Hi, salons, small clinics and repair benches keep asking us for a magnifier lamp they can roll to the job: a big lens with its own light, on a jointed arm, on a rolling floor stand. They work with both eyes and both hands, so I want a lens at least 110 mm long and 80 mm wide in the clear that magnifies twice, with 150 mm free under the head. A small area at 2.5 times would help with splinters and solder joints. Light on the work should reach 2,000 lux, with a lower setting too. It runs from 230 V sockets, and people will touch it with damp hands.

The lens has to go anywhere from 800 to 1,400 mm above the floor, reach 1,000 mm out from the pole at couch or table height, and turn on edge to either side. One hand moves it with 15 N at most, and it stays where it's left. The legs must slide under a couch with 125 mm clear, and the base has to turn inside a 750 mm circle. At full reach it mustn't tip on a floor sloping 6 degrees, whichever way the wheels point. Keep it under 10 kg. These lamps get left by windows, so think about what the sun does through a big lens. The lamp should also lift off the stand and fit the table clamps we already sell, which have 12 mm sockets, 40 mm deep.

We're a lamp maker and plan 20,000 a year at a middle price. We can pay for tooling at that volume, but we have no optics shop. The assembly line has screwdrivers and small bench presses, and nobody there should have to wrestle with anything that can fly in their face.

## Design

## What a metre of reach asks for

Stretched out level, the arm puts the middle of the lens 11 + 410 + 41 + 410 + 57 + 41 + 163 = 1,133 mm from the pole. The lamp should weigh about 9.1 kg, and I estimate its centre of mass at 146 mm from the pole in that position. That is 9.1 x 9.81 x 0.146 = 13 Nm on the stand. The other hard case is the hand: 15 N has to move the head, yet it must not drift.

## Choosing the lens by the room under it

For D dioptres the focal length is 1,000/D mm. With the work at that distance and the eyes 250 mm above the lens, magnification is 1 + D/4.

| Lens | Magnification | Focal length | Result |
|---|---|---|---|
| 4 dioptres | 2.0 | 250 mm | no margin on size |
| **5 dioptres** | **2.25** | **200 mm** | chosen |
| 8 dioptres | 3.0 | 125 mm | less than the 150 mm wanted |

A 30 mm spot of 8 dioptres gives the closer look. We buy the lens in acrylic, 130 x 100 mm over its rim. The top shell and the diffuser trap the rim and leave 126 x 96 mm clear. A soft pad under the rim, squeezed from 1.5 to 1 mm, takes up the stack's tolerances, which would otherwise show up as play or squeeze.

## Keeping the stand under the arm

Castor stems stand 320.5 mm from the pole. With both castors on one side turned inward, the tipping edge is 320.5 x cos 36° - 18 = 241 mm out.

| Stand | Tipping edge | Result |
|---|---|---|
| Wide and light, 5 kg lamp | 246 mm at the 750 mm limit | centre of mass moves to 13/(5 x 9.81) = 265 mm; it tips |
| Four legs, ballasted | 209 mm | about 6 N on the lens tips it at full reach; too close to the 4 N that lowers the head |
| Five legs, 30 mm shorter | 217 mm | about 7 N tips it; still too close |
| **Five legs, ballasted** | **241 mm** | chosen; 9.5 N tips it |

The ballast is five steel bars, 16 x 35 x 180 mm and 0.77 kg each. They also join the legs to the hub, so the weight sits low and needs no room of its own. The leg tubes are 46 mm high and their tops are 109 mm above the floor.

The pole is 40 x 1.5 mm steel tube. Its bending adds only about 1.3 mm of sag at the lens; a 25 mm tube of the same wall would add over four times that.

## Carrying the head without effort

| Arm | Result |
|---|---|
| Friction joints only | the upper section weighs 9.8 N at the wrist; lifting it against equal friction takes 19.6 N, over the limit |
| Outside tension springs | must be hooked on under load; a broken hook drops the head |
| **Parallelograms with compression springs inside** | chosen; the head keeps its attitude, and a broken spring still bears |

Each section has two 14 mm square tubes, 410 mm between pivots. One holds the spring and the other the cord, so they never rub. A rod from the elbow works a nylon shoe that squeezes the spring as the section sinks.

- Lower section, level: 254 N x 26 mm = 6.6 Nm, against 6.3 Nm of weight.
- Upper section, level: 138 N x 31 mm = 4.3 Nm, against 4.0 Nm.

Disc springs hold a steady squeeze on one pivot at the shoulder (1,420 N) and one at the elbow (555 N). That friction holds the remainder. Each section stops when its links meet, after 126 degrees.

The arm turns on an 11.9 mm steel spigot in a bushed socket 40 mm deep, so it also fits the table clamps. With the castors at their worst, about 9.5 N on the lens tips the stand at full reach. Over a leg whose castor points outward it takes about 22 N, and the spigot then carries 13 + 22 x 1.133 = 38 Nm, or about 230 MPa. C10C softened by the bracket's weld yields at about 200 MPa, so the spigot is of S355, with a margin of 355/230 = 1.5. A table clamp doesn't tip, so there the load of a leaning hand must still be checked.

## Turning the lens with a cord inside

The head swings 105 degrees each way, tilts 60 and rolls 148. A lug stops the roll short of a full turn. The cord runs down the swing axis, under the tilt pivot and through the hollow neck. Wide steel washers spread the tilt bolt's 1,420 N over the yoke's nylon cheeks, at 9 MPa.

## Mains, light and sun

A driver in the head would take 230 V through a steel arm with moving joints. A bought plug-in supply keeps mains at the wall, and only 24 V enters the arm. A frame-shaped board with LEDs surrounds the lens, above an opal diffuser. An opaque lid covers the lens when the lamp is idle; a smoky one would still let some sun through to the focus. Two squeezed rubber rings hold the lid at any angle.

## Pieces and how they are made

| Pieces | Material | Process | What it asks of the shape |
|---|---|---|---|
| Hub, neck | aluminium A380 | die casting, then machining | draft, even walls |
| Legs | aluminium 6063-T6 | sawn tube, drilled, powder coated | square ends |
| Leg bars, pole | steel S235 | sawn and drilled; sawn | stock sections |
| Links | steel S355 | roll formed from punched strip, welded | holes clear of bends, room for the seam's bead |
| Shoulder and wrist brackets, neck clamp | steel S355 | stamping | round corners |
| Elbow plates, rods, tie strip | steel DC01 | stamping | flat outlines |
| Adapter; pole nut; spigot | aluminium 6061-T6; S235; S355 | turned | chamfers |
| Springs | spring steel | coiled | closed ends, guided by the link |
| Yoke, shoes, blocks, spacers, sleeves | PA6-GF30 | moulding | cored, drafted |
| Leg and link plugs, neck liner | PA6 | moulding | draft |
| Joint and link covers | ABS | moulding | thin walls, draft |
| Shells, grips, hinge block, cord clamp | flame-retardant ABS | moulding | 2.5 mm shell walls, cored bosses |
| Lid, diffuser | PC | moulding | draft |
| Bellows | TPE | moulding | thin enough to strip off its core |
| LED board | FR4 | etched and reflowed | parts on one face |

Bought: lens, lens pad, castors, supply, lead, switch, bushes, grommets, strain reliefs, rubber rings, disc springs, fasteners and a label, which isn't in the model yet.

## Assembly and its springs

1. In a jig that is still to be designed, press the upper spring on to its tie strip and pin it captive. Slide it into its link. The lower spring goes in with its section folded, pushing only 9 N.
2. Glue on the link covers, thread the cord, and join the links at shoulder, elbow and wrist with rivets and friction bolts.
3. Fit yoke, neck, bellows and joint covers. Each joint's friction, and the neck clamp's in step 4, is set by a measured pull before it is covered.
4. Fit switch and lid to the top shell and clamp it to the neck. Add grips, lens, lens pad, board and diffuser, close the bottom shell and stick on the label.
5. Drop the spigot into the stand, which is built first: bars, legs, plugs and castors on the hub, then the pole.

## Check against the brief

| Target | Verdict |
|---|---|
| Clear lens 110 x 80 mm, twice size | met: 126 x 96 mm across the middle, 2.25 times |
| 150 mm under the head | met: about 177 mm |
| Small area at 2.5 times | met on size: 3 times, but with the head lowered to about 100 mm, short of the 150; ask the buyer if tools still fit |
| 2,000 lux and a lower setting | two settings fitted; lux to be tested |
| 230 V, damp hands | met only with a SELV supply, which the order must ask for: 24 V beyond the plug; the lamp is not watertight |
| Lens from 800 to 1,400 mm up | met: reaches 1,536 mm, and goes well below 800 |
| Reach 1,000 mm at couch or table height | met: 1,133 mm with the arm level, 760 mm up; 1,000 mm at heights up to about 1,200 mm |
| Lens on edge either way | met: 148 degrees each way |
| 15 N, stays put | missed in part, see below |
| Legs under 125 mm | met: 109 mm; the hub, 141 mm high, stays outside the couch |
| Base in a 750 mm circle | met: about 740 mm, with the castors at their worst |
| No tipping at 6 degrees | met by estimate: the slope brings the centre of mass to about 178 mm, against 241; to be tested |
| Under 10 kg | met by estimate: 9.1 kg, above the 8.3 kg I aimed at; to be weighed |
| 12 mm sockets, 40 mm deep | met: 11.9 mm spigot, 47 mm below its housing |
| Nothing that can fly out in assembly | not shown for the upper spring: a bench press squeezes it to about 90 N, and a pin then keeps it captive, but until then it needs a jig round it, still to be designed, as it starts 51 mm longer than its strip can guide; the lower one goes in with 9 N |
| Sun | open: opaque lid fitted, but the user must shut it; a label on the head, still to be drawn, must say to shut it whenever the lamp is left, lit or not. If the buyer finds that too little, the lid must close by itself |
| 20,000 a year, middle price | processes suit the volume; price not shown until tools, parts and labour are costed |

Weak spots, and what must change:

- Leaning back, the lower section gets no help from its spring. With low friction it settles on to its rear stop from about 12 degrees on. With high friction, lifting it off, tilting the head up or rolling it may take 15 to 18 N. The rear stop must come in short of 12 degrees, by a part fitted after the lower spring so that this still goes in with 9 N; its shape, how the thin link bears against it, and a resting pose in front of it, in place of the 21 degrees drawn, have to be worked out. The model below doesn't have this stop, and it can't be released without it. Each joint's friction is set by a measured pull; whether all then hold within 15 N has to be tested.
- About 4 N on the lens lowers the head. With the castors at their worst, (9.1 x 9.81 x 0.241 - 13)/(1.133 - 0.241) = 9.5 N starts to tip the stand at full reach, over twice what lowers the head. The head is no hand rest, and its label must say so. That leaves the risk open: either the buyer agrees to it, or the stand needs more ballast, though the 10 kg limit allows only enough to raise the 9.5 N to about 12 N.
- After tilting, the lens may spring back by about 5 mm, yet it has to stay where it's left. The tilt's friction is set no higher than it takes to hold the head, and what spring-back remains has to be tested.

design.py (build123d, millimetres) builds the pieces and their assembly, and ends with product, the parts list, where each made piece names the folder of its shop programs. Its other words: bodies: what moves as one, the first standing still; joins: how the copies of a body hold; joints: a tree, each at 0 in the pose drawn; stops: copies that meet at the end of a range; loops: pins that close a linkage; springs: their two ends; cables: drawn only; order: each copy with the way it comes from, and how far; show: about six seconds of the product at work; bends: pressed aside as the other moves; carries: the load of its use; yearly: how many are made in a year; spec: the ratings, loads, sizes and flows of such a product. Part 1 of 2:

FILE: design.py
"""Magnifier floor lamp: a five-legged rolling stand, two spring-balanced parallelogram sections and a lens head."""

from functools import cache
from math import asin, atan, cos, degrees, radians, sin, sqrt, tan

from build123d import *


LEAN, DROP = 21, 28.5  # lower and upper section, from the upright
YAW, TILT, ROLL, LID_OPEN = 48, -8, 63, 122
FIRST_LEG, SWIVELS = 48, (258, 246, 240, 226, 246)
YAW_STOP, TILT_STOP, ROLL_STOP = 105.3, 59.9, 148.1

# Stand
LEGS = 5
LEG_W, LEG_H, LEG_WALL, LEG_L, LEG_Z = 22, 46, 2, 247, 63
HUB_Z, HUB_H, HUB_WALL, HUB_R, HUB_DRAFT = LEG_Z - 1, 79, 3.5, 78, 0.55
HUB_FOOT = [(0, 76, 11.5, 44), (30, 75, 10.5, 43)]  # height, reach of the lobes, their radius, reach of the valleys
HUB_FLARE = [HUB_FOOT[1], (40, 74, 10, 40), (47, 69, 9.5, 37), (53, 53, 8.7, 33.5), (61, 41, 8.5, 29.5), (70, 33, 8.5, 26.5), (HUB_H, 29, 8.5, 24.5)]
SOCKET_D, SOCKET_Z, SOCKET_FLOOR, POLE_BOLT_HOLE = 40.5, 20, 6, 11
BAR_W, BAR_H, BAR_L, BAR_IN = 16, 35, 180, 9  # a steel bar joins each leg to the hub and weights the stand
BAR_BOLT, BAR_SEAT = 36, LEG_Z - HUB_Z + LEG_WALL + BAR_H
LEG_SCREWS = (14, 85)
STEM_D, STEM_L, STEM_IN = 11, 22, 4.5  # castor stem 11 x 22, and its place from the leg's end
PLUG_CAP, PLUG_L = [(0, 0), (2.5, 0.5), (4.8, 2.2), (6, 5.5)], 12.5  # the cap: height and inset
PLUG_SCREW, PLUG_TONGUE = 19, 24  # from the leg's end
WHEEL_D, WHEEL_W, CASTOR_W, TRAIL = 50, 13, 40, 18
POLE_D, POLE_WALL, POLE_TOP, ADAPTER_FLANGE = 40, 1.5, 700, 3
POLE_BORE, POLE_Z = POLE_D - 2 * POLE_WALL, HUB_Z + SOCKET_Z
POLE_L = POLE_TOP - ADAPTER_FLANGE - POLE_Z
ADAPTER_L, ADAPTER_DEPTH, ADAPTER_D = 46, 40, POLE_BORE + 0.08  # a knurl raises the body by 0.25 a side and is not drawn
POLE_NUT_D, POLE_NUT_H, POLE_NUT_CHAMFER = POLE_BORE - 0.4, 10, 2  # the chamfer takes the weld
BUSH_D, BUSH_L, THRUST_T = 14, 15, 1.6  # two plastic bushes and a nylon washer line the adapter
SPIGOT_D, SPIGOT_L = 11.9, 82  # for the usual 12 mm lamp socket

# Arm: links, and what lies in them, measured from their pivots in the elbow
LINK, LINK_T, LINK_L, LINK_END = 14, 1, 410, 6.5
SPACING, ELBOW_TILT, CAP_SPAN = 31, 24, 45
COVER_EDGES, COVER_T, COVER_START = (-6, 20), 3.2, 8
COVER_BACK = [(LINK / 2 - LINK_T, 0), (LINK / 2 + LINK_T, 0.3), (COVER_EDGES[1], 0.6)]  # clears the spring link
PEGS, PEG_Y, PEG_D = (85, 180), 1, 5  # off the middle, to let the cord pass
LINK_SLOT, SLOT_SPANS = 3, [(-1.5, 124), (4, 76)]  # in the spring link and in the cord link
CORD_D, CORD_T = 3.5, 2.7  # a round, sheathed lead, and what the head's clamp squeezes it to
GROMMET_X, GROMMET_HOLE, RELIEF_X, RELIEF_HOLE, RELIEF_FLATS = 15, 6, LINK_L - 11.5, 8, 7.3  # the cord passes the link's back here, clear of the pivots
ROD_L, ROD_T, ROD_HOLE = 90, 2, 3.2
SHOE_W, SHOE_BACK, SHOE_L, TIE_PIN, SHOE_PIN_HOLE, SHOE_PIN_L = 11.6, 6, 18, 13, 2.97, 10  # its 3 mm pins are lightly pressed in, and the link's walls shut them in
ANCHORS, ANCHOR_D, ANCHOR_HOLE, SEAT_L = (310.5, 140.5), 4, 4.2, 10  # the lower and upper spring's block, beyond the shoe pins' travel
TIE_L, TIE_W, TIE_T, TIE_SLOT = 269, 7, 1, (10, 67)
SPRING_D = 11.2  # leaves room for the bead of the link's seam
LOWER_COIL = (2.2, 66, 228)  # wire, active turns and free length: pushes 9 to 283 N
UPPER_COIL = (1.8, 88, 310)  # pushes 90 to 171 N

# Arm: joints
PIVOT_HOLE, BOLT_HOLE, SPACER_D, SHEET, SHOULDER_T = 5.1, 5.2, 12, 2, 3
BOLT_L, BOLT_SHANK = 40, 24  # the links turn on the friction bolts' plain shanks
INSIDE = 10.5  # from the middle to the side plates
SHOULDER_C = (-11, 757)  # pivot of the cord link
HOUSING_X, HOUSING_Z, HOUSING_R, HOUSING_W, HOUSING_LOW, HOUSING_ARC = -18.5, 735, 29.5, 19, 28, 8
WEB_X, WEB_LOW, WEB_TOP = 12.5, -25.5, 7  # the shoulder bracket's web, from the housing's middle
CAP_R, CAP_W, JOINT_W, JOINT_WALL, ELBOW_SCREW = 14.5, 19, 17.5, 1.5, -10
COLLAR_D, COLLAR_H = 5, 1.2  # lengthens the thread in the elbow plate
YAW_X, WRIST_WEB, LUG_IN, LUG_W, WRIST_H, WRIST_W = -57, -43, 14.9, 16.4, 28, 14.2
WRIST_ROOT, WRIST_PEG, WRIST_SCREW = 12.6, 3, (-32, 20)
YAW_BUSH, YAW_PLAY, YOKE_FLOOR = 10, 0.2, 10.8  # the yaw's upper pivot is a bush, down which the cord enters the yoke
KEEPER_X, KEEPER_LOW = YAW_X - 6, LUG_IN + SHEET + 1.4  # a rib in the near wrist cover stands just over that bush's flange and keeps it in
YOKE_W, YOKE_H, YOKE_WALL, TILT_X = 22, 27.4, 3, -41
CUFF_R, CUFF_X, FOLDS, FOLD_PITCH, BELLOWS_R, BELLOWS_T = 19, 17.5, 6, 5.4, 24.5, 1.4
YOKE_FLANGE, YOKE_MOUTH = TILT_X + CUFF_X, 0.7  # the ends of the yoke's upper and lower walls stop the tilt
GATE_FLAT = CUFF_R - 1  # on the yoke's flange: keeps the gate's scar below the bellows' seat, behind its lip
EYE_R, EYE_W, SHAFT_R, SHAFT_END, NECK_BORE, NECK_COLLAR = 7, 13.5, 7, -47, 10, 5.8
JOURNAL_FLAT, CORD_GROOVE, EYE_HUB = 0.3, 5.6, 4.8
WASHER_T, DISC_T = 1.2, 0.7
TILT_SEAT = YOKE_W / 2 - 1  # a wide steel washer on each of the yoke's cheeks spreads the tilt bolt's squeeze
DISC_CONE, LIGHT_CONE = 0.2, 0.3  # what is left of 0.55: a disc pushes 710 N at the shoulder and tilt, 555 N at the elbow and yaw
DISCS_H, LIGHT_H = 2 * DISC_T + DISC_CONE, DISC_T + LIGHT_CONE  # a nested pair, and a light disc

# Head, about the middle of the lens, with z = 0 on the seam of the shells
HEAD_X = -163  # from the tilt pivot
HEAD_PLAN = [(117, 0), (112, 45), (96, 72), (65, 87), (20, 94), (-25, 90), (-70, 76), (-104, 55), (-118, 28), (-122, 0)]
TOP, BOTTOM, ROUNDING, WALL = 16, 24, 23, 2.5
STUB_END, STUB_W, STUB_TOP, STUB_LOW = 141, 57, 14.5, 16
GRIP_LINE, NOSE_LINE = [(-96, 58), (0, 77.5), (92, 73)], [(-130, 41), (-79, 34.5), (-81.5, 0)]
WINDOW = [(63, 0), (55, 45), (3, 48), (-57, 38), (-63, 0)]
LENS_R, LENS_RIM, LENS_T, RIM_T = 191, 2, 30, 2.5  # both faces R191 in acrylic: 5 dioptres
SPOT_X, SPOT_D, SPOT_R, SPOT_STEP = -44, 30, 88, 0.5  # 8 dioptres
HINGE_X, HINGE_Z, KNUCKLE_W, KNUCKLE_R, WELL_BACK = 75, 10.5, 28, 3.5, 14.4
LID_PLAN, LID_Z, LID_T, LID_NECK, LID_LIP, LIP_RISE = [(-11.4, 0), (-18, 58), (-77, 56), (-137, 41)], 5.5, 2, 3.8, 6, 25
DOME_X, DOME = -72, [(54, 45, 0), (50, 41, 2.5), (43, 35, 4.5), (30, 24, 6)]
BEVEL_W, BEVEL_H = 4.5, 1.6  # round the window
SWITCH_X, SWITCH_HOLE = 101, 15


def both(*places):
    return [(x, side * y) for x, y in places for side in (1, -1)]


BOARD_Z, BOARD_T, BOARD_IN, BOARD_OUT, PADS = -8.8, 1.6, 4, 17, [(76.4, k * 4.6) for k in (-1, 0, 1)]  # pads: high, minus, low
DIFFUSER_Z, DIFFUSER_OUT, PAD_T = -21, 20, 1  # the lens's soft pad is squeezed from 1.5
STRAP_X, STRAP_W, STRAP_L, STRAP_ANGLE, STRAP_GAP = 131.3, 13, 42, 55, 0.5  # the gap lets the screws squeeze the neck
SMALL_T, SMALL_CONE = 0.4, 0.1  # two small disc springs, pressed from 0.2, keep 130 N on each of those screws
BLOCK_Z, BLOCK_EYE, LID_BORE, RING_GAP = 5.4, 2.97, 3.2, 1.55  # a ring of 2 cord, squeezed in each gap, holds the lid
CLAMP_Z = -2
PILOT, SCREW_HOLE = 2.3, 3.2  # for tapping screws 2.9
TAB_SCREWS, NOSE_SCREWS = both((82, 58), (-76, 55)), both((-93, 20))
BOARD_SCREWS, BLOCK_SCREWS, STRAP_SCREWS = both((62, 52), (-64, 45)), both((83, 20)), both((STRAP_X, 16))
CLAMP_SCREWS = [(92, 34), (104, 34)]
STUB_SCREWS = both((117, 20))  # shut the shells at the neck, so that both carry the head
RIB_T, RIB_L, RIB_ANGLE, RIB_LOW, PIN_GAP = 1.6, 67, 23, 1.5, 4  # a rib runs from each of their bosses to the window's wall, clear of the cord


def toward(point, length, angle):
    return (point[0] + length * cos(radians(angle)), point[1] + length * sin(radians(angle)))


# Pivots in the arm's plane: C and A carry the cord links, D and B the spring links
SHOULDER_D = toward(SHOULDER_C, SPACING, 270 - 2 * ELBOW_TILT)
ELBOW_C, ELBOW_D = toward(SHOULDER_C, LINK_L, 90 - LEAN), toward(SHOULDER_D, LINK_L, 90 - LEAN)
ELBOW, ELBOW_A = toward(ELBOW_C, CAP_SPAN / 2, 180 - ELBOW_TILT), toward(ELBOW_C, CAP_SPAN, 180 - ELBOW_TILT)
ELBOW_B = toward(ELBOW_A, SPACING, 270)
WRIST_A, WRIST_B = toward(ELBOW_A, LINK_L, 270 - DROP), toward(ELBOW_B, LINK_L, 270 - DROP)
WRIST = toward(WRIST_A, SPACING / 2, 270)
FOLD = LOWER_FOLD, UPPER_FOLD = 180 + LEAN - 2 * ELBOW_TILT, 180 - DROP  # each link's angle to the line of its pivots in the elbow
SHUT_FOLD = degrees(asin(LINK / SPACING))  # the links meet
SHOULDER_HOLES = [(x - HOUSING_X, z - HOUSING_Z) for x, z in (SHOULDER_C, SHOULDER_D)]
ELBOW_LOW = toward((CAP_SPAN / 2, 0), SPACING, 270 - ELBOW_TILT)
ELBOW_HOLES = [(side * x, y) for x, y in ((CAP_SPAN / 2, 0), ELBOW_LOW) for side in (1, -1)]
WRIST_HOLES = both((0, SPACING / 2))

UP, DOWN = (Align.CENTER, Align.CENTER, Align.MIN), (Align.CENTER, Align.CENTER, Align.MAX)
CUT, KEEP = Mode.SUBTRACT, Mode.INTERSECT


def shoe_place(fold):
    return SPACING * cos(radians(fold)) + sqrt(ROD_L**2 - (SPACING * sin(radians(fold))) ** 2)


# Where each spring begins and ends: the lower shoe pushes its spring, the upper one draws a block against its far end
LOWER_SPAN = (shoe_place(LOWER_FOLD) + SHOE_L, ANCHORS[0] - SEAT_L / 2)
UPPER_SPAN = (ANCHORS[1] + SEAT_L / 2, shoe_place(UPPER_FOLD) + TIE_PIN + TIE_L - SEAT_L / 2)


def outline(corners, plane=Plane.XY):
    """A face through corners (x, y) or (x, y, radius)."""
    with BuildSketch(plane) as face:
        with BuildLine():
            FilletPolyline([c[:2] for c in corners], radius=[c[2] if len(c) > 2 else 0 for c in corners], close=True)
        make_face()
    return face.sketch


def mirrored(half):
    """The corners of a whole outline, from those above the x axis."""
    return [*half, *[(c[0], -c[1], *c[2:]) for c in half[::-1] if c[1]]]


def oblong(x0, x1, y0, y1, z=0, r=0):
    return outline([(x0, y0, r), (x1, y0, r), (x1, y1, r), (x0, y1, r)], Plane.XY.offset(z))


def pegs(places, d, tip, root, draft=0.6, mode=Mode.ADD):
    """Drafted bosses or cored holes: d across at the height tip, and wider toward root."""
    with Locations([Location((x, y, tip), (0 if root > tip else 180, 0, 0)) for x, y in places]):
        Cone(d / 2, d / 2 + abs(root - tip) * tan(radians(draft)), abs(root - tip), align=UP, mode=mode)


def holes(places, d, plane=Plane.XY):
    with Locations(plane), Locations(places):
        Cylinder(d / 2, 200, mode=CUT)


def turned(corners):
    with BuildPart() as piece:
        revolve(outline(corners, Plane.XZ).face(), Axis.Z)
    return piece.part


# ---- Stand


def star(z, reach, lobe, valley):
    """The hub's section: five round lobes, and hollow arcs between them."""
    half, c = 180 / LEGS, reach - lobe
    k = cos(radians(half))
    r = (valley**2 + c * c - 2 * c * valley * k - lobe**2) / (2 * (lobe + c * k - valley))
    x, y = toward((0, 0), valley + r, half)
    p = Vector(c + (x - c) * lobe / (lobe + r), y * lobe / (lobe + r))
    q = Vector(p.X, -p.Y)
    with BuildSketch(Plane.XY.offset(z)) as section:
        with BuildLine():
            for a in range(0, 360, 360 // LEGS):
                ThreePointArc(q.rotate(Axis.Z, a), toward((0, 0), reach, a), p.rotate(Axis.Z, a))
                ThreePointArc(p.rotate(Axis.Z, a), toward((0, 0), valley, a + half), q.rotate(Axis.Z, a + 2 * half))
        make_face()
    return section.sketch


def hub_body(wall=0):
    with BuildPart() as stub:
        extrude(oblong(20, HUB_R - wall, wall - 12.4, 12.4 - wall), LEG_H + 2 - 0.3 * wall, taper=HUB_DRAFT)
        fillet(stub.edges().group_by(Axis.Z)[-1].filter_by(Axis.X), 11 - wall)
    with BuildPart() as body:
        for part in (HUB_FOOT, HUB_FLARE):
            loft([star(z, reach - wall, lobe - wall, valley - wall) for z, reach, lobe, valley in part])
        with PolarLocations(0, LEGS):
            add(stub.part)
    return Pos(Z=-0.7 * wall) * body.part


BAR_BOLTS = [toward((0, 0), BAR_BOLT, k * 360 / LEGS) for k in range(LEGS)]


def bar_notches():
    with BuildPart() as notches:
        with BuildSketch(), PolarLocations(HUB_R, LEGS):
            Rectangle(16, BAR_W + 1.7)
        extrude(amount=BAR_SEAT, taper=1)
    return notches.part


def hub_casting():
    with BuildPart() as bosses:
        pegs(BAR_BOLTS, 14, BAR_SEAT, 70, 11)
        pegs([(0, 0)], 56, 71, BAR_SEAT, 1.5, CUT)
        add(hub_body(HUB_WALL / 2), mode=KEEP)
    with BuildPart() as hub:
        add(hub_body())
        add(hub_body(HUB_WALL), mode=CUT)
        add(bosses.part)
        pegs([(0, 0)], POLE_D + 5, SOCKET_Z - SOCKET_FLOOR, HUB_H - 1, 1.1)
        pegs([(0, 0)], POLE_D - 2.4, SOCKET_Z + 0.5, HUB_H, 1, CUT)
        add(bar_notches(), mode=CUT)
        pegs(BAR_BOLTS, 5.5, 58, BAR_SEAT, 1.5, CUT)
    return hub.part


def make_hub():
    with BuildPart() as hub:
        add(hub_casting())
        with Locations((0, 0, SOCKET_Z)):
            Cylinder(SOCKET_D / 2, HUB_H, align=UP, mode=CUT)
        holes([(0, 0)], POLE_BOLT_HOLE)
        with Locations([(x, y, BAR_SEAT) for x, y in BAR_BOLTS]):
            Cylinder(4, 17, align=UP, mode=CUT)  # M8
            Cylinder(3.4, 20, align=UP, mode=CUT)
    return hub.part


def leg_corners(inset=0, r=1):
    half = LEG_W / 2 - inset
    return [(-half, inset, r), (half, inset, r), (half, LEG_H - inset, half - 0.3), (-half, LEG_H - inset, half - 0.3)]


LEG_HOLES = [*[(x, 5.5) for x in LEG_SCREWS], (LEG_L - PLUG_SCREW, 4), (LEG_L - STEM_IN, STEM_D + 0.5)]


def make_leg():
    with BuildPart() as leg:
        extrude(outline(leg_corners(), Plane.YZ), LEG_L)
        extrude(outline(leg_corners(LEG_WALL), Plane.YZ), LEG_L, mode=CUT)
        for x, d in LEG_HOLES:
            with Locations((x, 0)):
                Cylinder(d / 2, 4 * LEG_WALL, mode=CUT)
    return leg.part


def make_leg_bar():
    with BuildPart() as bar:
        with Locations((BAR_BOLT - HUB_R - BAR_IN + BAR_L / 2, 0)):
            Box(BAR_L, BAR_W, BAR_H, align=UP)
        holes([(BAR_BOLT - HUB_R, 0)], 8.5)
        with Locations([(x, 0) for x in LEG_SCREWS]):
            Cylinder(2.5, 11, align=UP, mode=CUT)  # M5
            Cylinder(2.1, 14, align=UP, mode=CUT)
    return bar.part


def plug_pocket():
    return extrude(outline([(-6.5, 26.5, 1), (6.5, 26.5, 1), (6.5, 41.5, 6), (-6.5, 41.5, 6)], Plane.YZ.offset(-PLUG_L)), PLUG_L + 2.5, taper=1, mode=Mode.PRIVATE)


def plug_holes():
    with BuildPart() as cores:
        with Locations((-STEM_IN, 0, STEM_L + 2)):
            Cylinder(STEM_D / 2, 2 * STEM_L, align=DOWN)  # socket for a castor stem 11 x 22
        pegs([(-PLUG_SCREW, 0), (-PLUG_L - 0.7, 0)], 2.6, 14.5, -STEM_L)
        pegs(both((1.6, 6)), 3.2, STEM_L + 1, -STEM_L)
    return cores.part


def make_leg_plug():
    with BuildPart() as plug:
        loft([outline(leg_corners(inset, 1 + inset / 2), Plane.YZ.offset(x)) for x, inset in PLUG_CAP])
        extrude(outline(leg_corners(LEG_WALL), Plane.YZ), -PLUG_L, taper=0.6)
        extrude(outline([(-3.8, LEG_WALL), (3.8, LEG_WALL), (3.8, 16.5), (-3.8, 16.5)], Plane.YZ.offset(-PLUG_L + 1)), PLUG_L - 1 - PLUG_TONGUE, taper=0.55)
        add(plug_pocket(), mode=CUT)
        add(plug_holes(), mode=CUT)
    return plug.part


def make_pole():
    with BuildPart() as pole:
        Cylinder(POLE_D / 2, POLE_L, align=UP)
        Cylinder(POLE_BORE / 2, POLE_L, align=UP, mode=CUT)
    return pole.part


def make_pole_nut():
    with BuildPart() as nut:
        Cylinder(POLE_NUT_D / 2, POLE_NUT_H, align=DOWN)
        chamfer(nut.edges().sort_by(Axis.Z)[-1], POLE_NUT_CHAMFER)
        Hole(5)  # M10
    return nut.part


def make_adapter():
    r, body = POLE_D / 2, ADAPTER_D / 2
    with BuildPart() as adapter:
        add(turned([(0, 0), (r - 1, 0), (r, -1), (r, -ADAPTER_FLANGE), (body, -ADAPTER_FLANGE), (body, 2 - ADAPTER_L), (body - 0.7, -ADAPTER_L), (0, -ADAPTER_L)]))
        Cylinder(BUSH_D / 2, ADAPTER_DEPTH + THRUST_T, align=DOWN, mode=CUT)  # bushed to a 12 mm lamp socket
    return adapter.part


def make_spigot():
    with BuildPart() as spigot:
        Cylinder(SPIGOT_D / 2, SPIGOT_L, align=UP)
        chamfer(spigot.edges().sort_by(Axis.Z)[0], 1)
    return spigot.part


AXLE = Plane((TRAIL, 0, WHEEL_D / 2 - LEG_Z), x_dir=(1, 0, 0), z_dir=(0, -1, 0))


def make_castor_stem():
    r = STEM_D / 2
    ring = [(r - 0.1, 19), (r + 0.04, 18.5), (r + 0.04, 16), (r - 0.1, 15.5)]  # the spring ring as squeezed, in one piece with the stem
    return turned([(0, STEM_L), (r - 1, STEM_L), (r - 0.1, STEM_L - 1), *ring, (r - 0.1, 0), (7, 0), (7, -2), (3.5, -2), (3.5, -24), (0, -24)])


def make_castor_hood():
    web = CASTOR_W - 2 * WHEEL_W - 0.6
    with BuildPart() as hood:
        with Locations(AXLE):
            Cylinder(WHEEL_D / 2 + 3, CASTOR_W - 3)
            fillet(hood.edges().filter_by(GeomType.CIRCLE), 1.2)
            Cylinder(WHEEL_D / 2 + 0.8, CASTOR_W, mode=CUT)
            Cylinder(WHEEL_D / 2 + 2, web)
        split(bisect_by=Plane.XY.offset(AXLE.origin.Z - 2))
        with Locations(AXLE):
            Cylinder(14, web)
            Hole(3.05)
        with Locations((0, 0, -2)):
            Cylinder(web / 2 - 0.7, 34, align=DOWN)
        Cylinder(3.55, 24.2, align=DOWN, mode=CUT)
    return hood.part


def make_castor_wheels():
    r, face = WHEEL_D / 2, CASTOR_W / 2
    half = [(0, face + 1.5), (r / 2, face + 1.5, 100), (r, face, 2), (r, face - WHEEL_W, 1.5), (3, face - WHEEL_W)]
    return turned(mirrored(half))


# ---- Arm


def link_holes(cord):
    """Punched through both sides."""
    if cord:
        return [(x, PEG_Y, PEG_D + 0.4) for p in PEGS for x in (p, LINK_L - p)]
    return [(x, 0, ANCHOR_D) for x in ANCHORS]

def make_link(cord):
    """A square tube. The slot near the elbow faces the other link and lets the rod pass; closed at both ends, it leaves the tube stiff in twist."""
    start, end = SLOT_SPANS[cord]
    with BuildPart() as link:
        with BuildSketch(Plane.YZ.offset(-LINK_END)):
            RectangleRounded(LINK, LINK, 2 * LINK_T)
            RectangleRounded(LINK - 2 * LINK_T, LINK - 2 * LINK_T, LINK_T, mode=CUT)
        extrude(amount=LINK_L + 2 * LINK_END)
        with BuildSketch(Plane.XZ), Locations(((start + end) / 2, 0)):
            SlotOverall(end - start, LINK_SLOT)
        extrude(amount=-LINK, mode=CUT)
        if cord:
            with BuildSketch(Plane.XZ):
                for x, d in ((GROMMET_X, GROMMET_HOLE), (RELIEF_X, RELIEF_HOLE)):
                    with Locations((x, 0)):
                        Circle(d / 2)
                Rectangle(2 * LINK_L, RELIEF_FLATS, mode=KEEP)
            extrude(amount=LINK, mode=CUT)
        holes([(0, 0), (LINK_L, 0)], PIVOT_HOLE)
        for x, y, d in link_holes(cord):
            holes([(x, y)], d)
    return link.part

def make_link_plug():
    """Covers a cord link's cut end where the cord bends round it; the pivot passes its cheeks."""
    end, bore = Plane.YZ.offset(-LINK_END), LINK - 2 * LINK_T
    with BuildPart() as plug:
        with BuildSketch(end):
            RectangleRounded(LINK - 0.1, LINK - 0.1, 2.4)
        extrude(amount=-2.5)
        fillet(plug.faces().sort_by(Axis.X)[0].edges(), 2)
        with BuildSketch(end), Locations(both((0, bore / 2 - 1.1))):
            Rectangle(bore - 2.2, 2)
        extrude(amount=LINK_END + 5, taper=0.6)
        holes([(0, 0)], BOLT_HOLE)
    return plug.part


def make_link_cover(socket):
    """Half a side of a section. One hand has sockets and the other pegs, which meet inside the cord link."""
    (y0, y1), places = COVER_EDGES, [(x, PEG_Y) for x in PEGS]
    with BuildPart() as cover:
        with BuildSketch(Plane.YZ.offset(COVER_START)):
            with BuildLine():
                Polyline((y0, 1.7), (y0, 0), *COVER_BACK, (y1, 1.7))
                ThreePointArc((y1, 1.7), ((y0 + y1) / 2, COVER_T), (y0, 1.7))
            make_face()
        extrude(amount=LINK_L / 2 - COVER_START - 0.15)
        with BuildSketch():  # the other link's pivot enters this notch when the arm is stretched out; it lies in sight
            SlotArc(Edge.make_circle(SPACING, Plane.XY, SHUT_FOLD, 90), SPACER_D + 1)
        extrude(amount=COVER_T + 1, mode=CUT)
        pegs(places, PEG_D - 0.25, -11 if socket else -2.5, 0)
        if socket:
            pegs(places, 2.55, -1, -11, mode=CUT)
        else:
            pegs(places, 2.35, -11, -2.5)
    return mirror(cover.part, Plane.XZ) if socket else cover.part


def make_spacer():
    with BuildPart() as spacer:
        pegs([(0, 0)], SPACER_D - 0.1, INSIDE - LINK / 2 - 0.05, 0, 1)
        chamfer(spacer.edges().sort_by(Axis.Z)[-1], 0.4)  # leads it in between the side plates
        Hole(BOLT_HOLE / 2)
    return spacer.part


def make_sleeve():
    """Carries the friction bolt's squeeze across the inside of a link."""
    half = LINK / 2 - LINK_T - 0.05
    with BuildPart() as sleeve:
        pegs([(0, 0)], 10, half, -half)
        pegs([(0, 0)], BOLT_HOLE, half, -half, mode=CUT)
    return sleeve.part


ROD_OUTLINE = mirrored([(ROD_L + 4.2, 4.2, 4), (ROD_L - 2, 4.2, 4), (ROD_L - 9, 2.5, 4), (10, 2.5, 5), (2, 5.5, 5), (-5.5, 5.5, 5)])
ROD_HOLES = [(0, 0, PIVOT_HOLE), (ROD_L, 0, ROD_HOLE)]


def make_rod():
    with BuildPart() as rod:
        extrude(outline(ROD_OUTLINE), ROD_T / 2, both=True, dir=(0, 0, 1))
        for x, y, d in ROD_HOLES:
            holes([(x, y)], d)
    return rod.part


def make_shoe():
    """Two cheeks and a web: the rod is pinned in one fork, and the upper section's tie strip in the other."""
    half = SHOE_W / 2
    with BuildPart() as shoe:
        corners = [(SHOE_L, half), (-SHOE_BACK, half), (-SHOE_BACK, 1.7), (5, 1.7), (5, -1.7), (-SHOE_BACK, -1.7), (-SHOE_BACK, -half), (SHOE_L, -half), (SHOE_L, -1.7), (7.5, -1.7), (7.5, 1.7), (SHOE_L, 1.7)]
        extrude(outline(corners, Plane.XZ), half, both=True, taper=0.6)
        with Locations(Plane.YZ):
            Cylinder(half + 1.9, 2 * SHOE_L, mode=KEEP)  # clears the link's corners
        with Locations(both((0, half))):
            Box(2 * SHOE_L, 1, 3.6, mode=CUT)  # and the bead of its seam
        holes([(0, 0), (TIE_PIN, 0)], SHOE_PIN_HOLE)
    return shoe.part


def tie_window():
    return extrude(outline(mirrored([(TIE_W / 2 + 0.3, TIE_T / 2 + 0.5), (-TIE_W / 2 - 0.3, TIE_T / 2 + 0.5)]), Plane.YZ.offset(SEAT_L / 2)), SEAT_L, dir=(-1, 0, 0), taper=-0.6, mode=Mode.PRIVATE)


def make_spring_block():
    """A spring stands on it. It is pinned in a link, or on the end of the tie strip."""
    with BuildPart() as block:
        with BuildSketch(Plane.YZ):
            RectangleRounded(SHOE_W, SHOE_W, 1.2)
            with Locations((SHOE_W / 2, 0), (-SHOE_W / 2, 0)):
                Rectangle(1, 3, mode=CUT)  # clears the bead of the link's seam
        extrude(amount=SEAT_L / 2, both=True, taper=0.6)
        add(tie_window(), mode=CUT)
        holes([(0, 0)], ANCHOR_HOLE)
    return block.part


TIE_OUTLINE = mirrored([(TIE_L + SEAT_L / 2, TIE_W / 2, 2), (-4.5, TIE_W / 2, 2)])
TIE_HOLES = [(0, 0, ROD_HOLE), (TIE_L, 0, ANCHOR_HOLE)]


def make_tie_strip():
    """Runs from the upper shoe through its spring; the anchor pin stands in its slot."""
    with BuildPart() as strip:
        extrude(outline(TIE_OUTLINE), TIE_T / 2, both=True, dir=(0, 0, 1))
        with BuildSketch(), Locations((sum(TIE_SLOT) / 2, 0)):
            SlotCenterToCenter(TIE_SLOT[1] - TIE_SLOT[0], ANCHOR_HOLE)
        extrude(amount=TIE_T, both=True, mode=CUT)
        for x, y, d in TIE_HOLES:
            holes([(x, y)], d)
    return strip.part


def make_spring(coil, span):
    """A compression spring with closed ends, drawn as the tube that it fills"""
    return make_washer(SPRING_D - 2 * coil[0], SPRING_D, span[1] - span[0])


# The shoulder bracket's side, from the top of the web round to its foot; the web's bends begin at x = WEB_BEND
WEB_BEND = WEB_X - 2 * SHOULDER_T
SHOULDER_SIDE = [(WEB_BEND - 1, WEB_TOP), (WEB_BEND - 1, WEB_TOP + 4.5), (14, WEB_TOP + 6.5, 3), (14, 30, 6.5), (0, 30, 9), (-25, 6, 9), (-25, -10, 9), (-10, WEB_LOW, 6)]


def make_shoulder_bracket():
    with BuildPart() as bracket:
        r, out = SHOULDER_T, INSIDE + SHOULDER_T
        web = mirrored([(WEB_X, out, 2 * r), (WEB_BEND - 2, out), (WEB_BEND - 2, INSIDE), (WEB_X - r, INSIDE, r)])
        extrude(outline(web, Plane.XZ.offset(-WEB_TOP)), WEB_TOP - WEB_LOW, dir=(0, -1, 0))
        for z in (INSIDE, -out):
            extrude(outline([*SHOULDER_SIDE, (WEB_BEND - 1, WEB_LOW)], Plane.XY.offset(z)), SHOULDER_T, dir=(0, 0, 1))
        holes(SHOULDER_HOLES, PIVOT_HOLE)
        holes([(0, 0)], 3)  # M3
    return bracket.part


def housing_body(wall):
    r = HOUSING_R - wall
    with BuildPart() as body:
        extrude(outline([(-r, wall - HOUSING_LOW, 4 - wall), (r, wall - HOUSING_LOW, 4 - wall), (r, HOUSING_ARC + r, r - 0.2), (-r, HOUSING_ARC + r, r - 0.2)]), HOUSING_W - wall, taper=1)
        fillet(body.faces().sort_by(Axis.Z)[-1].edges(), 3 - wall)
    return body.part


def friction_seat(place, nut, floor, plate):
    """In a joint cover: the shroud in which the friction nut is set, or the socket that holds the bolt's head."""
    if nut:
        pegs([place], 17.4, BOLT_L - plate + 0.5, floor + 1, 2)
        pegs([place], 14, floor - 0.1, BOLT_L, mode=CUT)
    else:
        pegs([place], 12, floor - 2.5, floor + 0.5)
        extrude(outline([toward(place, 4.75, 60 * k) for k in range(6)], Plane.XY.offset(floor - 3)), 3.1, mode=CUT)


def screw_well(place, plate, face):
    """In a joint cover: the sunk seat of its middle screw."""
    pegs([place], 9, plate, face - 0.5)
    pegs([place], 6.2, plate + JOINT_WALL, face + 3, 1, CUT)
    holes([place], 3.3)


def make_shoulder_cover(far):
    with BuildPart() as cover:
        add(housing_body(0))
        add(turned([(17, HOUSING_W - 2), (27.1, HOUSING_W - 2), (27, HOUSING_W), (24.5, HOUSING_W + 2.6, 3), (17, HOUSING_W)]))
        add(housing_body(JOINT_WALL + 0.3), mode=CUT)
        extrude(outline([(-35, -14), (0, -14), (0, 10), (35, 10), (35, 45), (-35, 45)]), INSIDE + 0.3, taper=1, mode=CUT)  # the links swing here
        with Locations(Location((-HOUSING_X, -HOUSING_LOW), (90, 0, 0))):
            Cylinder(SPIGOT_D / 2 + 0.3, 6, mode=CUT)
        screw_well((0, 0), INSIDE + SHOULDER_T, HOUSING_W)
        friction_seat(SHOULDER_HOLES[1], far, HOUSING_W - JOINT_WALL - 0.3, INSIDE + SHOULDER_T)
    return mirror(cover.part, Plane.XZ) if far else cover.part


ELBOW_OUTLINE = [(-y, x, r) for x, y, r in mirrored([(9, 31.5, 8.5), (-7, 31.5, 7), (-12, 22, 4), (-38, 18, 8)])]


def make_elbow_plate():
    with BuildPart() as plate:
        extrude(outline(ELBOW_OUTLINE), SHEET, dir=(0, 0, 1))
        holes(ELBOW_HOLES, PIVOT_HOLE)
        with Locations((0, ELBOW_SCREW)):
            Cylinder(COLLAR_D / 2, COLLAR_H, align=DOWN)
        holes([(0, ELBOW_SCREW)], 3)  # M3
    return plate.part


def caps(places, wall):
    """The round, domed caps over the pivots, or with a wall the room inside them."""
    r, rim, top = CAP_R - wall, INSIDE + 0.3, CAP_W - wall
    crown = [(r - 0.15, top - 0.6), (r / 2, top)] if wall else [(r - 0.15, top - 0.6, 2), (r / 2, top, 40)]
    return [Pos(place) * turned([(0, rim), (r, rim), *crown, (0, top)]) for place in places]


def elbow_body(wall):
    half, low, top = 27 - wall, wall - 46, 12 - wall
    with BuildPart() as body:
        extrude(outline([(-half, low, 18 - wall), (half, low, 18 - wall), (half, top, 9), (-half, top, 9)], Plane.XY.offset(INSIDE + 0.3)), JOINT_W - wall - INSIDE - 0.3, taper=1)
        fillet(body.faces().sort_by(Axis.Z)[-1].edges(), 2 - wall)
        add(caps(ELBOW_HOLES[:2], wall))
    return body.part


def make_elbow_cover(far):
    with BuildPart() as cover:
        add(elbow_body(0))
        add(elbow_body(JOINT_WALL), mode=CUT)
        screw_well((0, ELBOW_SCREW), INSIDE + SHEET, JOINT_W)
        pegs(ELBOW_HOLES[:2], 1.6, CAP_W - 0.3, CAP_W + 1, 30, CUT)  # the dimple in each cap
        friction_seat(ELBOW_HOLES[2 if far else 3], far, JOINT_W - JOINT_WALL, INSIDE + SHEET)
    return cover.part


# The wrist bracket: a web with two side plates bent back and two lugs bent forward
WRIST_SIDE = mirrored([(8, 24.5, 7.5), (-9, 24.5, 9), (-30, WRIST_ROOT, 5)])


def make_wrist_bracket():
    back, out, t = WRIST_WEB + SHEET, INSIDE + SHEET, SHEET
    with BuildPart() as bracket:
        web = mirrored([(WRIST_WEB, out, 2 * t), (back + 4, out), (back + 4, INSIDE), (back, INSIDE, t)])
        extrude(outline(web, Plane.XZ), WRIST_ROOT, both=True)
        for z in (INSIDE, -out):
            extrude(outline([*WRIST_SIDE[:3], (back + 3, WRIST_ROOT), (back + 3, -WRIST_ROOT), *WRIST_SIDE[3:]], Plane.XY.offset(z)), t, dir=(0, 0, 1))
        web = mirrored([(back, LUG_IN + t, 2 * t), (YAW_X, LUG_IN + t), (YAW_X, LUG_IN), (WRIST_WEB, LUG_IN, t)])
        extrude(outline(web), LUG_W / 2, both=True)
        with Locations([Location((YAW_X, side * (LUG_IN + t / 2)), (90, 0, 0)) for side in (1, -1)]):
            Cylinder(LUG_W / 2, t)
        holes(WRIST_HOLES, PIVOT_HOLE)
        holes([(0, 0)], WRIST_PEG)
        holes([(YAW_X, 0)], PIVOT_HOLE, Plane.XZ)
        with Locations(Location((YAW_X, 0), (-90, 0, 0))):
            Cylinder(YAW_BUSH / 2, WRIST_H, align=UP, mode=CUT)
    return bracket.part


def wrist_body(wall):
    r, high = WRIST_W - wall, WRIST_H - wall
    with BuildPart() as body:
        extrude(oblong(YAW_X - 20, -4, -high, high), r + 1, taper=1)
        extrude(outline(mirrored([(0, r), (YAW_X - r, r, r - 0.2)]), Plane.XZ), 40, both=True, mode=KEEP)
        with Locations((-13, 0, INSIDE + 0.3)):
            Cone(24 - wall, 23.2 - wall, JOINT_W - INSIDE - 1.6 - wall, align=UP)
        add(caps(WRIST_HOLES, wall))
    return body.part


def wrist_rooms():
    """Where the yoke and the links swing, and the cord comes in."""
    with BuildPart() as rooms:
        extrude(oblong(-80, WRIST_WEB + 3, -LUG_IN, LUG_IN), CAP_W, taper=0.6)
        extrude(oblong(-17, 20, -35, 35), INSIDE + 0.3, taper=1)
    return rooms.part


def bush_keeper():
    with BuildPart() as rib:
        extrude(oblong(KEEPER_X - 0.45, KEEPER_X + 0.45, KEEPER_LOW, WRIST_H), WRIST_W, taper=-0.6)
        add(wrist_body(JOINT_WALL / 2), mode=KEEP)
    return rib.part


def make_wrist_cover(far):
    with BuildPart() as cover:
        add(wrist_body(0))
        with Locations((0, 0, CAP_W - 4.5)):
            Sphere(5.5, arc_size1=10, align=None)
        add(wrist_body(JOINT_WALL), mode=CUT)
        add(wrist_rooms(), mode=CUT)
        pegs([(0, 0)], WRIST_PEG - 0.1, INSIDE, JOINT_W - 1)
        posts = both(WRIST_SCREW)  # two screws from the far side join the covers
        pegs(posts, 9 if far else 6, 0, WRIST_W - 0.5)
        if far:
            pegs(posts, 6.2, 2, CAP_W, mode=CUT)
            holes(posts, SCREW_HOLE)
        else:
            pegs(posts, PILOT - 0.2, WRIST_W - 2, 0, 0.5, CUT)
            add(bush_keeper())
    return cover.part


def yoke_blank():
    """A square tube that tapers both ways from the flange on which the bellows sits."""
    flange = Plane.YZ.offset(YOKE_FLANGE)
    with BuildPart() as yoke:
        for wall, mode in ((0, Mode.ADD), (YOKE_WALL + 0.37, CUT)):
            with BuildSketch(flange):
                RectangleRounded(YOKE_W + 0.37 - 2 * wall, YOKE_H + 0.49 - 2 * wall, 1 if wall else 3)
            extrude(amount=40, both=True, taper=-0.6 if wall else 0.6, mode=mode)
            if not wall:
                with Locations(flange):
                    Cylinder(CUFF_R, 2.5)
        split(bisect_by=Plane.XY.offset(GATE_FLAT), keep=Keep.BOTTOM)
        extrude(outline(mirrored([(YOKE_W / 2, YOKE_W / 2 + 0.3, YOKE_W / 2), (YOKE_FLANGE + 2, YOKE_W / 2 + 0.3), (YOKE_FLANGE + 2, 25), (-70, 25)])), 25, both=True, mode=KEEP)
        extrude(outline(mirrored([(20, 25), (TILT_X + YOKE_MOUTH, 25), (TILT_X + YOKE_MOUTH, 9), (TILT_X - 9, 9, 6.5)]), Plane.XZ), 25, both=True, mode=KEEP)
        with Locations([Location((TILT_X, side * TILT_SEAT), (-90 * side, 0, 0)) * Rot(0, -0.6, 0) for side in (1, -1)]):
            Box(20, 2 * YOKE_H, YOKE_WALL, align=UP, mode=CUT)  # the washers' seats
    return yoke.part


def make_yoke():
    with BuildPart() as yoke:
        add(yoke_blank())
        holes([(0, 0)], PIVOT_HOLE)
        Cylinder((YAW_BUSH + YAW_PLAY) / 2, YOKE_H, align=UP, mode=CUT)
        holes([(TILT_X, 0)], BOLT_HOLE, Plane.XZ)
    return yoke.part


def bore_radius(x):
    return NECK_BORE / 2 - (x - SHAFT_END) * tan(radians(2.2))


def neck_bore():
    tip, root = 3 - CUFF_X, SHAFT_END - 20
    return Plane.YZ * turned([(0, tip), (bore_radius(tip), tip), (bore_radius(root), root), (0, root)])


def cord_groove():
    """Leads the cord under the eye, and between two cheeks to the whole mouth of the bore."""
    mouth, top, low = 3 - CUFF_X, 4, -40
    with BuildPart() as groove:
        extrude(oblong(mouth, 2 * EYE_R, -CORD_GROOVE / 2, CORD_GROOVE / 2).moved(Plane.XZ.offset(-top).location), top - low, dir=(0, -1, 0), taper=-2)
        extrude(outline([(mouth, low), (mouth, top), (-EYE_HUB - 2, top), (-EYE_HUB, 0), (2 * EYE_R, 0), (2 * EYE_R, low)]), EYE_W, both=True, mode=KEEP)
        holes([(0, 0)], 2 * EYE_HUB)
    return groove.part


def neck_casting():
    """An eye, a flange for the bellows, and a hollow shaft with a collar and a stop lug; built with z along the tilt pivot."""
    collar, half = SHAFT_END + NECK_COLLAR, EYE_W / 2
    with BuildPart() as neck:
        flange = [(2.4 - CUFF_X, 0), (0.8 - CUFF_X, CUFF_R), (-0.8 - CUFF_X, CUFF_R), (-1.8 - CUFF_X, SHAFT_R, 0.8)]
        revolve(outline([*flange, (collar, SHAFT_R), (collar - 0.2, 9), (SHAFT_END + 0.6, 9), (SHAFT_END, 0)]).face(), Axis.X)
        with Locations(both(((collar - CUFF_X - 3) / 2, SHAFT_R))):
            Box(-CUFF_X - 3 - collar, 2 * JOURNAL_FLAT, SHAFT_R, mode=CUT)  # the die's seams lie on these flats, below the running face
        extrude(oblong(SHAFT_END + 0.5, collar - 0.3, -12, -8), 2, both=True, taper=2)
        for tip in (half, -half):
            pegs([(0, 0)], 2 * EYE_R, tip, 0, 1.5)
        extrude(oblong(-CUFF_X, 0, -6, 6), half - 0.2, both=True, taper=2)
        for root in (half, -half):
            pegs([(0, 0)], 4.2, 0, root, 2.5, CUT)
        add([neck_bore(), cord_groove()], mode=CUT)
    return neck.part


def make_neck():
    with BuildPart() as neck:
        add(neck_casting())
        holes([(0, 0)], BOLT_HOLE)
    return neck.part


def make_neck_liner():
    """Keeps the cord off the metal of the neck; a lip in the top shell shuts it in."""
    length = 2.9 - CUFF_X - SHAFT_END
    root, tip = NECK_BORE / 2 - 0.15, bore_radius(SHAFT_END + length) - 0.15
    return turned([(root - 0.9, -1, 0.6), (root + 1.5, -1), (root + 1.5, 0), (root, 0), (tip, length), (tip - 0.9, length)])


def bellows_line(wall):
    """The cuffs are stretched over the two flanges, and their lips hook behind them."""
    end, valley = CUFF_X + 2.8, CUFF_R + 1.1
    folds = [(BELLOWS_R - 1.3 * wall if k % 2 else valley - wall, (k - FOLDS) * FOLD_PITCH / 2 + flat) for k in range(2 * FOLDS + 1) for flat in (-0.25, 0.25)]
    lip = [(valley - wall, end - 0.6 * wall), (CUFF_R - 1.5, end - 0.6 * wall)]
    return [*[(r, -z) for r, z in lip[::-1]], *folds, *lip]


def make_bellows():
    return turned([*bellows_line(0), *bellows_line(BELLOWS_T)[::-1]])


# ---- Head


@cache
def head_body(side, wall=0):
    """The upper (1) or lower (-1) half of the head with its neck stub, shrunk by wall."""
    high, stub_high = (TOP, STUB_TOP) if side > 0 else (BOTTOM, STUB_LOW)
    plan = Face(Wire([Edge.make_spline([Vector(p) for p in mirrored(HEAD_PLAN)], periodic=True)]))
    with BuildPart() as stub:
        extrude(oblong(80, STUB_END - wall, wall - STUB_W / 2, STUB_W / 2 - wall), side * (stub_high - wall), taper=1.5)
        fillet(stub.edges().filter_by(Axis.X).sort_by(Axis.Z)[::-side][:2], 6 - wall)
    with BuildPart() as body:
        sections = []
        for t in map(radians, range(0, 88, 12)):
            inset = wall + (ROUNDING - wall) * (1 - cos(t)) + 0.6 * sin(t)
            shape = plan.transform_geometry(Matrix([[1 - inset / 120, 0, 0, 0], [0, 1 - inset / 94, 0, 0], [0, 0, 1, 0], [0, 0, 0, 1]]))
            sections.append(Pos(Z=side * (high - wall) * sin(t) / sin(radians(84))) * shape)
        loft(sections)
        add(stub.part)
    return body.part


def head_shell(side):
    with BuildPart() as shell:
        add(head_body(side))
        add(head_body(side, WALL), mode=CUT)
    return shell.part


def cushion(half, grow, z):
    """Four arcs, given by the middles and corners above the x axis, and grown all round."""
    points = mirrored(half)
    with BuildSketch(Plane.XY.offset(z)) as face:
        for k in (1, 3, 5, 7):
            arc = Edge.make_three_point_arc(*(points * 2)[k : k + 3])
            with Locations(Location(arc.arc_center, (0, 0, 45 * k - 135))):
                Circle(arc.radius + grow, mode=Mode.ADD if k == 1 else KEEP)
        fillet(face.vertices(), 2 + grow)
    return face.sketch


def window(grow, z0, z1, end=None):
    """A prism of the lens window's outline, grown by grow at z0 and by end at z1."""
    with BuildPart() as prism:
        extrude(cushion(WINDOW, grow, z0), z1 - z0)
        if end is not None:
            draft(prism.faces().filter_by(GeomType.CYLINDER), Plane.XY.offset(z0), degrees(atan((grow - end) / (z1 - z0))))
    return prism.part


def grip_zone(side, gap=0):
    (x0, y0), middle, (x1, y1) = [(x, side * (y - gap)) for x, y in GRIP_LINE]
    with BuildPart() as zone:
        with BuildSketch():
            with BuildLine():
                ThreePointArc((x0 - gap, y0), middle, (x1 + gap, y1))
                Polyline((x1 + gap, y1), (x1 + gap + 1, side * 110), (x0 - gap - 1, side * 110), (x0 - gap, y0))
            make_face()
        extrude(amount=40, both=True)
    return zone.part


def nose_zone(gap=0):
    tip, corner, middle = [(x + gap, y + gap * bool(y)) for x, y in NOSE_LINE]
    with BuildPart() as zone:
        with BuildSketch():
            with BuildLine():
                ThreePointArc(corner, middle, (corner[0], -corner[1]))
                Polyline(corner, tip, (tip[0], -tip[1]), (corner[0], -corner[1]))
            make_face()
        extrude(amount=40, both=True)
    return zone.part


def screw_bosses(places, tip, depth=13):
    pegs(places, 6, tip, TOP - 2)
    pegs(places, PILOT - (depth - tip) * 2 * tan(radians(0.5)), depth, tip, 0.5, CUT)


def along_shaft(r):
    with Locations(Plane.YZ.offset(STUB_END)):
        Cylinder(r, 2 * (STUB_END + HEAD_X - SHAFT_END - NECK_COLLAR + 0.1), mode=CUT)


def switch_recess():
    return Pos(SWITCH_X, 0) * turned([(0, STUB_TOP), (9.5, STUB_TOP), (10.4, TOP + 1), (0, TOP + 1)])

def make_top_shell():
    half, shaft_end, ((x0, y), (x1, _)) = KNUCKLE_W / 2 + RING_GAP + 0.2, SHAFT_END - HEAD_X, CLAMP_SCREWS
    saddle = shaft_end + NECK_COLLAR + 0.2
    with BuildPart() as inside:
        for boss, side in zip(STUB_SCREWS, (1, -1)):
            extrude(Pos(boss) * Rot(0, 0, -side * RIB_ANGLE) * oblong(-RIB_L, 0, -RIB_T / 2, RIB_T / 2, TOP), RIB_LOW - TOP, taper=0.55)
            extrude(oblong(boss[0], saddle + 1, boss[1] - WALL / 2, boss[1] + WALL / 2, TOP), 0.5 - TOP, taper=0.6)  # ties the boss to the saddle
        extrude(oblong(HINGE_X - PIN_GAP / 2, HINGE_X + PIN_GAP / 2, 0, WINDOW[1][1], TOP), -TOP, taper=-0.6, mode=CUT)  # the lid's pin goes in through the far rib
        pegs([(SWITCH_X, 0)], 21, STUB_TOP - WALL, TOP)
        extrude(oblong(saddle, saddle + 2.5, -30, 30, TOP), -TOP, taper=0.6)  # the neck lies in two saddles and in the end wall
        extrude(oblong(STRAP_X - 1.25, STRAP_X + 1.25, -15, 15, TOP), 0.5 - TOP, taper=0.6)
        for _, rib in STRAP_SCREWS:
            extrude(oblong(saddle + 1, STUB_END, rib - 1, rib + 1, TOP), 0.5 - TOP, taper=0.6)
        extrude(oblong(shaft_end - 2, saddle + 1, -3.5, 3.5, TOP), 9.3 - TOP, taper=0.6)  # stops the roll
        extrude(oblong(shaft_end - 3.2, shaft_end - 1.2, -3.5, 3.5, TOP), 4.5 - TOP, taper=0.6)  # keeps the liner in
        extrude(oblong(x0, x1, y - 0.9, y + 0.9, TOP), CLAMP_Z + CORD_T - TOP, taper=0.6)  # the cord's seat
        screw_bosses(TAB_SCREWS, 1, 12)
        screw_bosses(STUB_SCREWS, -1, 12)
        screw_bosses(BOARD_SCREWS, BOARD_Z, 12)
        screw_bosses(STRAP_SCREWS, 0, 12)
        screw_bosses(CLAMP_SCREWS, CLAMP_Z, 9)
        screw_bosses(BLOCK_SCREWS, BLOCK_Z, TOP - WALL)
        add(head_body(1, 0.4 * WALL) + head_body(-1, 0.4 * WALL), mode=KEEP)
    with BuildPart() as shell:
        add(head_shell(1))
        add([grip_zone(1, 0.1), grip_zone(-1, 0.1), nose_zone(0.1)], mode=CUT)
        add([inside.part, window(4, TOP - 2, 0, 2)])  # the wall that holds the lens down
        add([window(2, TOP + 1, 0, 0), window(1 + BEVEL_W * (1 + 0.3 / BEVEL_H), TOP + 0.3, TOP - BEVEL_H, 1), switch_recess()], mode=CUT)
        extrude(oblong(WINDOW[0][0], HINGE_X, -half, half, TOP - 1), 5, mode=CUT)  # the hinge's notch runs on to the window
        extrude(oblong(HINGE_X - KNUCKLE_R - 0.5, HINGE_X + WELL_BACK, -half, half, TOP - WALL - 1), 5, mode=CUT)
        holes([(SWITCH_X, 0)], SWITCH_HOLE)
        along_shaft(SHAFT_R)
    return shell.part


def make_bottom_shell():
    posts = TAB_SCREWS + NOSE_SCREWS + STUB_SCREWS
    with BuildPart() as inside:
        pegs(posts, 9, -1, -BOTTOM)
        add(head_body(-1, WALL / 2), mode=KEEP)
    with BuildPart() as shell:
        add(head_shell(-1))
        add([grip_zone(1, 0.1), grip_zone(-1, 0.1)], mode=CUT)
        add(inside.part)
        add(window(DIFFUSER_OUT + 0.5, DIFFUSER_Z - 1, DIFFUSER_Z))  # the diffuser's ledge
        add(window(DIFFUSER_OUT + 0.3, -15, DIFFUSER_Z, DIFFUSER_OUT + 0.2), mode=CUT)
        add(window(DIFFUSER_OUT - 1.5, -BOTTOM - 1, -15, DIFFUSER_OUT - 2), mode=CUT)
        pegs(posts, 6.2, -3, -BOTTOM - 1, mode=CUT)
        holes(posts, SCREW_HOLE)
        along_shaft(SHAFT_R + 0.3)
    return shell.part


def make_side_grip(side):
    places = [(x, y) for x, y in TAB_SCREWS if y * side > 0]
    with BuildPart() as tabs:
        for x, y in places:
            extrude(Pos(x, y) * Rot(-90 * side, 0, 0) * oblong(-4.5, 4.5, -0.96, 0.96, -4.5), 40, taper=-0.55)
        add(head_body(1, WALL / 2) + head_body(-1, WALL / 2), mode=KEEP)
        holes(places, SCREW_HOLE)
    with BuildPart() as grip:
        add([head_shell(1), head_shell(-1)])
        add(grip_zone(side), mode=KEEP)
        add(tabs.part)
    return grip.part


def make_nose_grip():
    with BuildPart() as grip:
        add(head_shell(1))
        add(nose_zone(), mode=KEEP)
        screw_bosses(NOSE_SCREWS, -1)
    return grip.part


def make_lens():
    middle, reach = LENS_T / 2 - LENS_R - RIM_T / 2, sqrt(LENS_R**2 - SPOT_D**2 / 4)
    spot = Pos(Z=middle) * Rot(0, degrees(asin(SPOT_X / LENS_R)), 0) * Pos(Z=reach + SPOT_STEP)
    with BuildPart() as faces:
        with Locations(Location((0, 0, middle), (90, 0, 0))):
            Sphere(LENS_R)
        with Locations(Location((0, 0, -RIM_T - middle), (-90, 0, 0))):
            Sphere(LENS_R, mode=KEEP)
    with BuildPart() as button:
        with Locations((0, 0, -sqrt(SPOT_R**2 - SPOT_D**2 / 4))):
            Sphere(SPOT_R)
        with Locations((0, 0, -2)):
            Cone(SPOT_D / 2 + 1, SPOT_D / 2 - 1, 4, align=UP, mode=KEEP)
    with BuildPart() as lens:
        add([window(-0.2, -RIM_T / 2, LENS_T, -0.8), window(-0.2, -RIM_T / 2, -LENS_T, -0.8)])
        add(faces.part, mode=KEEP)
        add([window(LENS_RIM, -RIM_T, 0), spot * button.part])
    return lens.part


def make_lens_pad():
    """A soft ring under the lens's rim, drawn as squeezed."""
    with BuildPart() as pad:
        add(window(LENS_RIM, -RIM_T - PAD_T, -RIM_T))
        add(window(0, -RIM_T - PAD_T, -RIM_T), mode=CUT)
    return pad.part


def make_diffuser():
    with BuildPart() as diffuser:
        add(window(DIFFUSER_OUT, DIFFUSER_Z, DIFFUSER_Z + 1.5))
        add(window(2.4, DIFFUSER_Z + 1.5, -RIM_T - PAD_T, 2))  # the wall that carries the lens on its pad
        add(window(0.4, DIFFUSER_Z, -RIM_T - PAD_T, 0), mode=CUT)
    return diffuser.part


def make_led_board():
    """The lamps are on its upper face, which looks down in the head."""
    with BuildPart() as board:
        extrude(cushion(WINDOW, BOARD_OUT, 0), BOARD_T, dir=(0, 0, 1))
        extrude(cushion(WINDOW, BOARD_IN, 0), BOARD_T, dir=(0, 0, 1), mode=CUT)
        holes(BOARD_SCREWS, SCREW_HOLE)
    return board.part


def lid_dome(wall):
    with BuildPart() as dome:
        for a, b, z in [(DOME[0][0] + 3, DOME[0][1] + 3, -LID_T), *DOME]:
            with BuildSketch(Plane.XY.offset(LID_Z + LID_T + z - wall)), Locations((DOME_X, 0)):
                Ellipse(a - wall / 3, b - wall / 3)
        loft()
    return dome.part


def make_lid():
    front, half = LID_PLAN[-1]
    top = LID_Z + LID_T
    with BuildPart() as lid:
        extrude(cushion([*LID_PLAN, (front - 7, 0)], 0, LID_Z), LID_T, dir=(0, 0, 1))
        split(bisect_by=Plane.YZ.offset(front + 1))
        add(lid_dome(0))
        add(lid_dome(LID_T), mode=CUT)
        pegs([(DOME_X, 0)], 2.5, top + DOME[-1][2] + 0.5, top + DOME[-1][2] - 0.1, 30)  # the pip in the dome's middle
        with BuildSketch(Location((front + 1, 0, LID_Z), (0, LIP_RISE, 0))):  # the lip that a finger lifts
            with BuildLine():
                ThreePointArc((0, half - 1), (-LID_LIP, 0), (0, 1 - half))
                Line((0, 1 - half), (0, half - 1))
            make_face()
        extrude(amount=LID_T)
        extrude(outline([(-17, LID_Z), (-KNUCKLE_R, LID_Z), (0.1 - KNUCKLE_R, 0), (-0.9, 0), (-1, LID_Z + LID_NECK), (-14, LID_Z + LID_NECK), (-17, top - 0.5)], Plane.XZ), KNUCKLE_W / 2, both=True)
        with Locations(Plane.XZ):
            Cylinder(KNUCKLE_R, KNUCKLE_W)
        holes([(0, 0)], LID_BORE, Plane.XZ)
    return lid.part
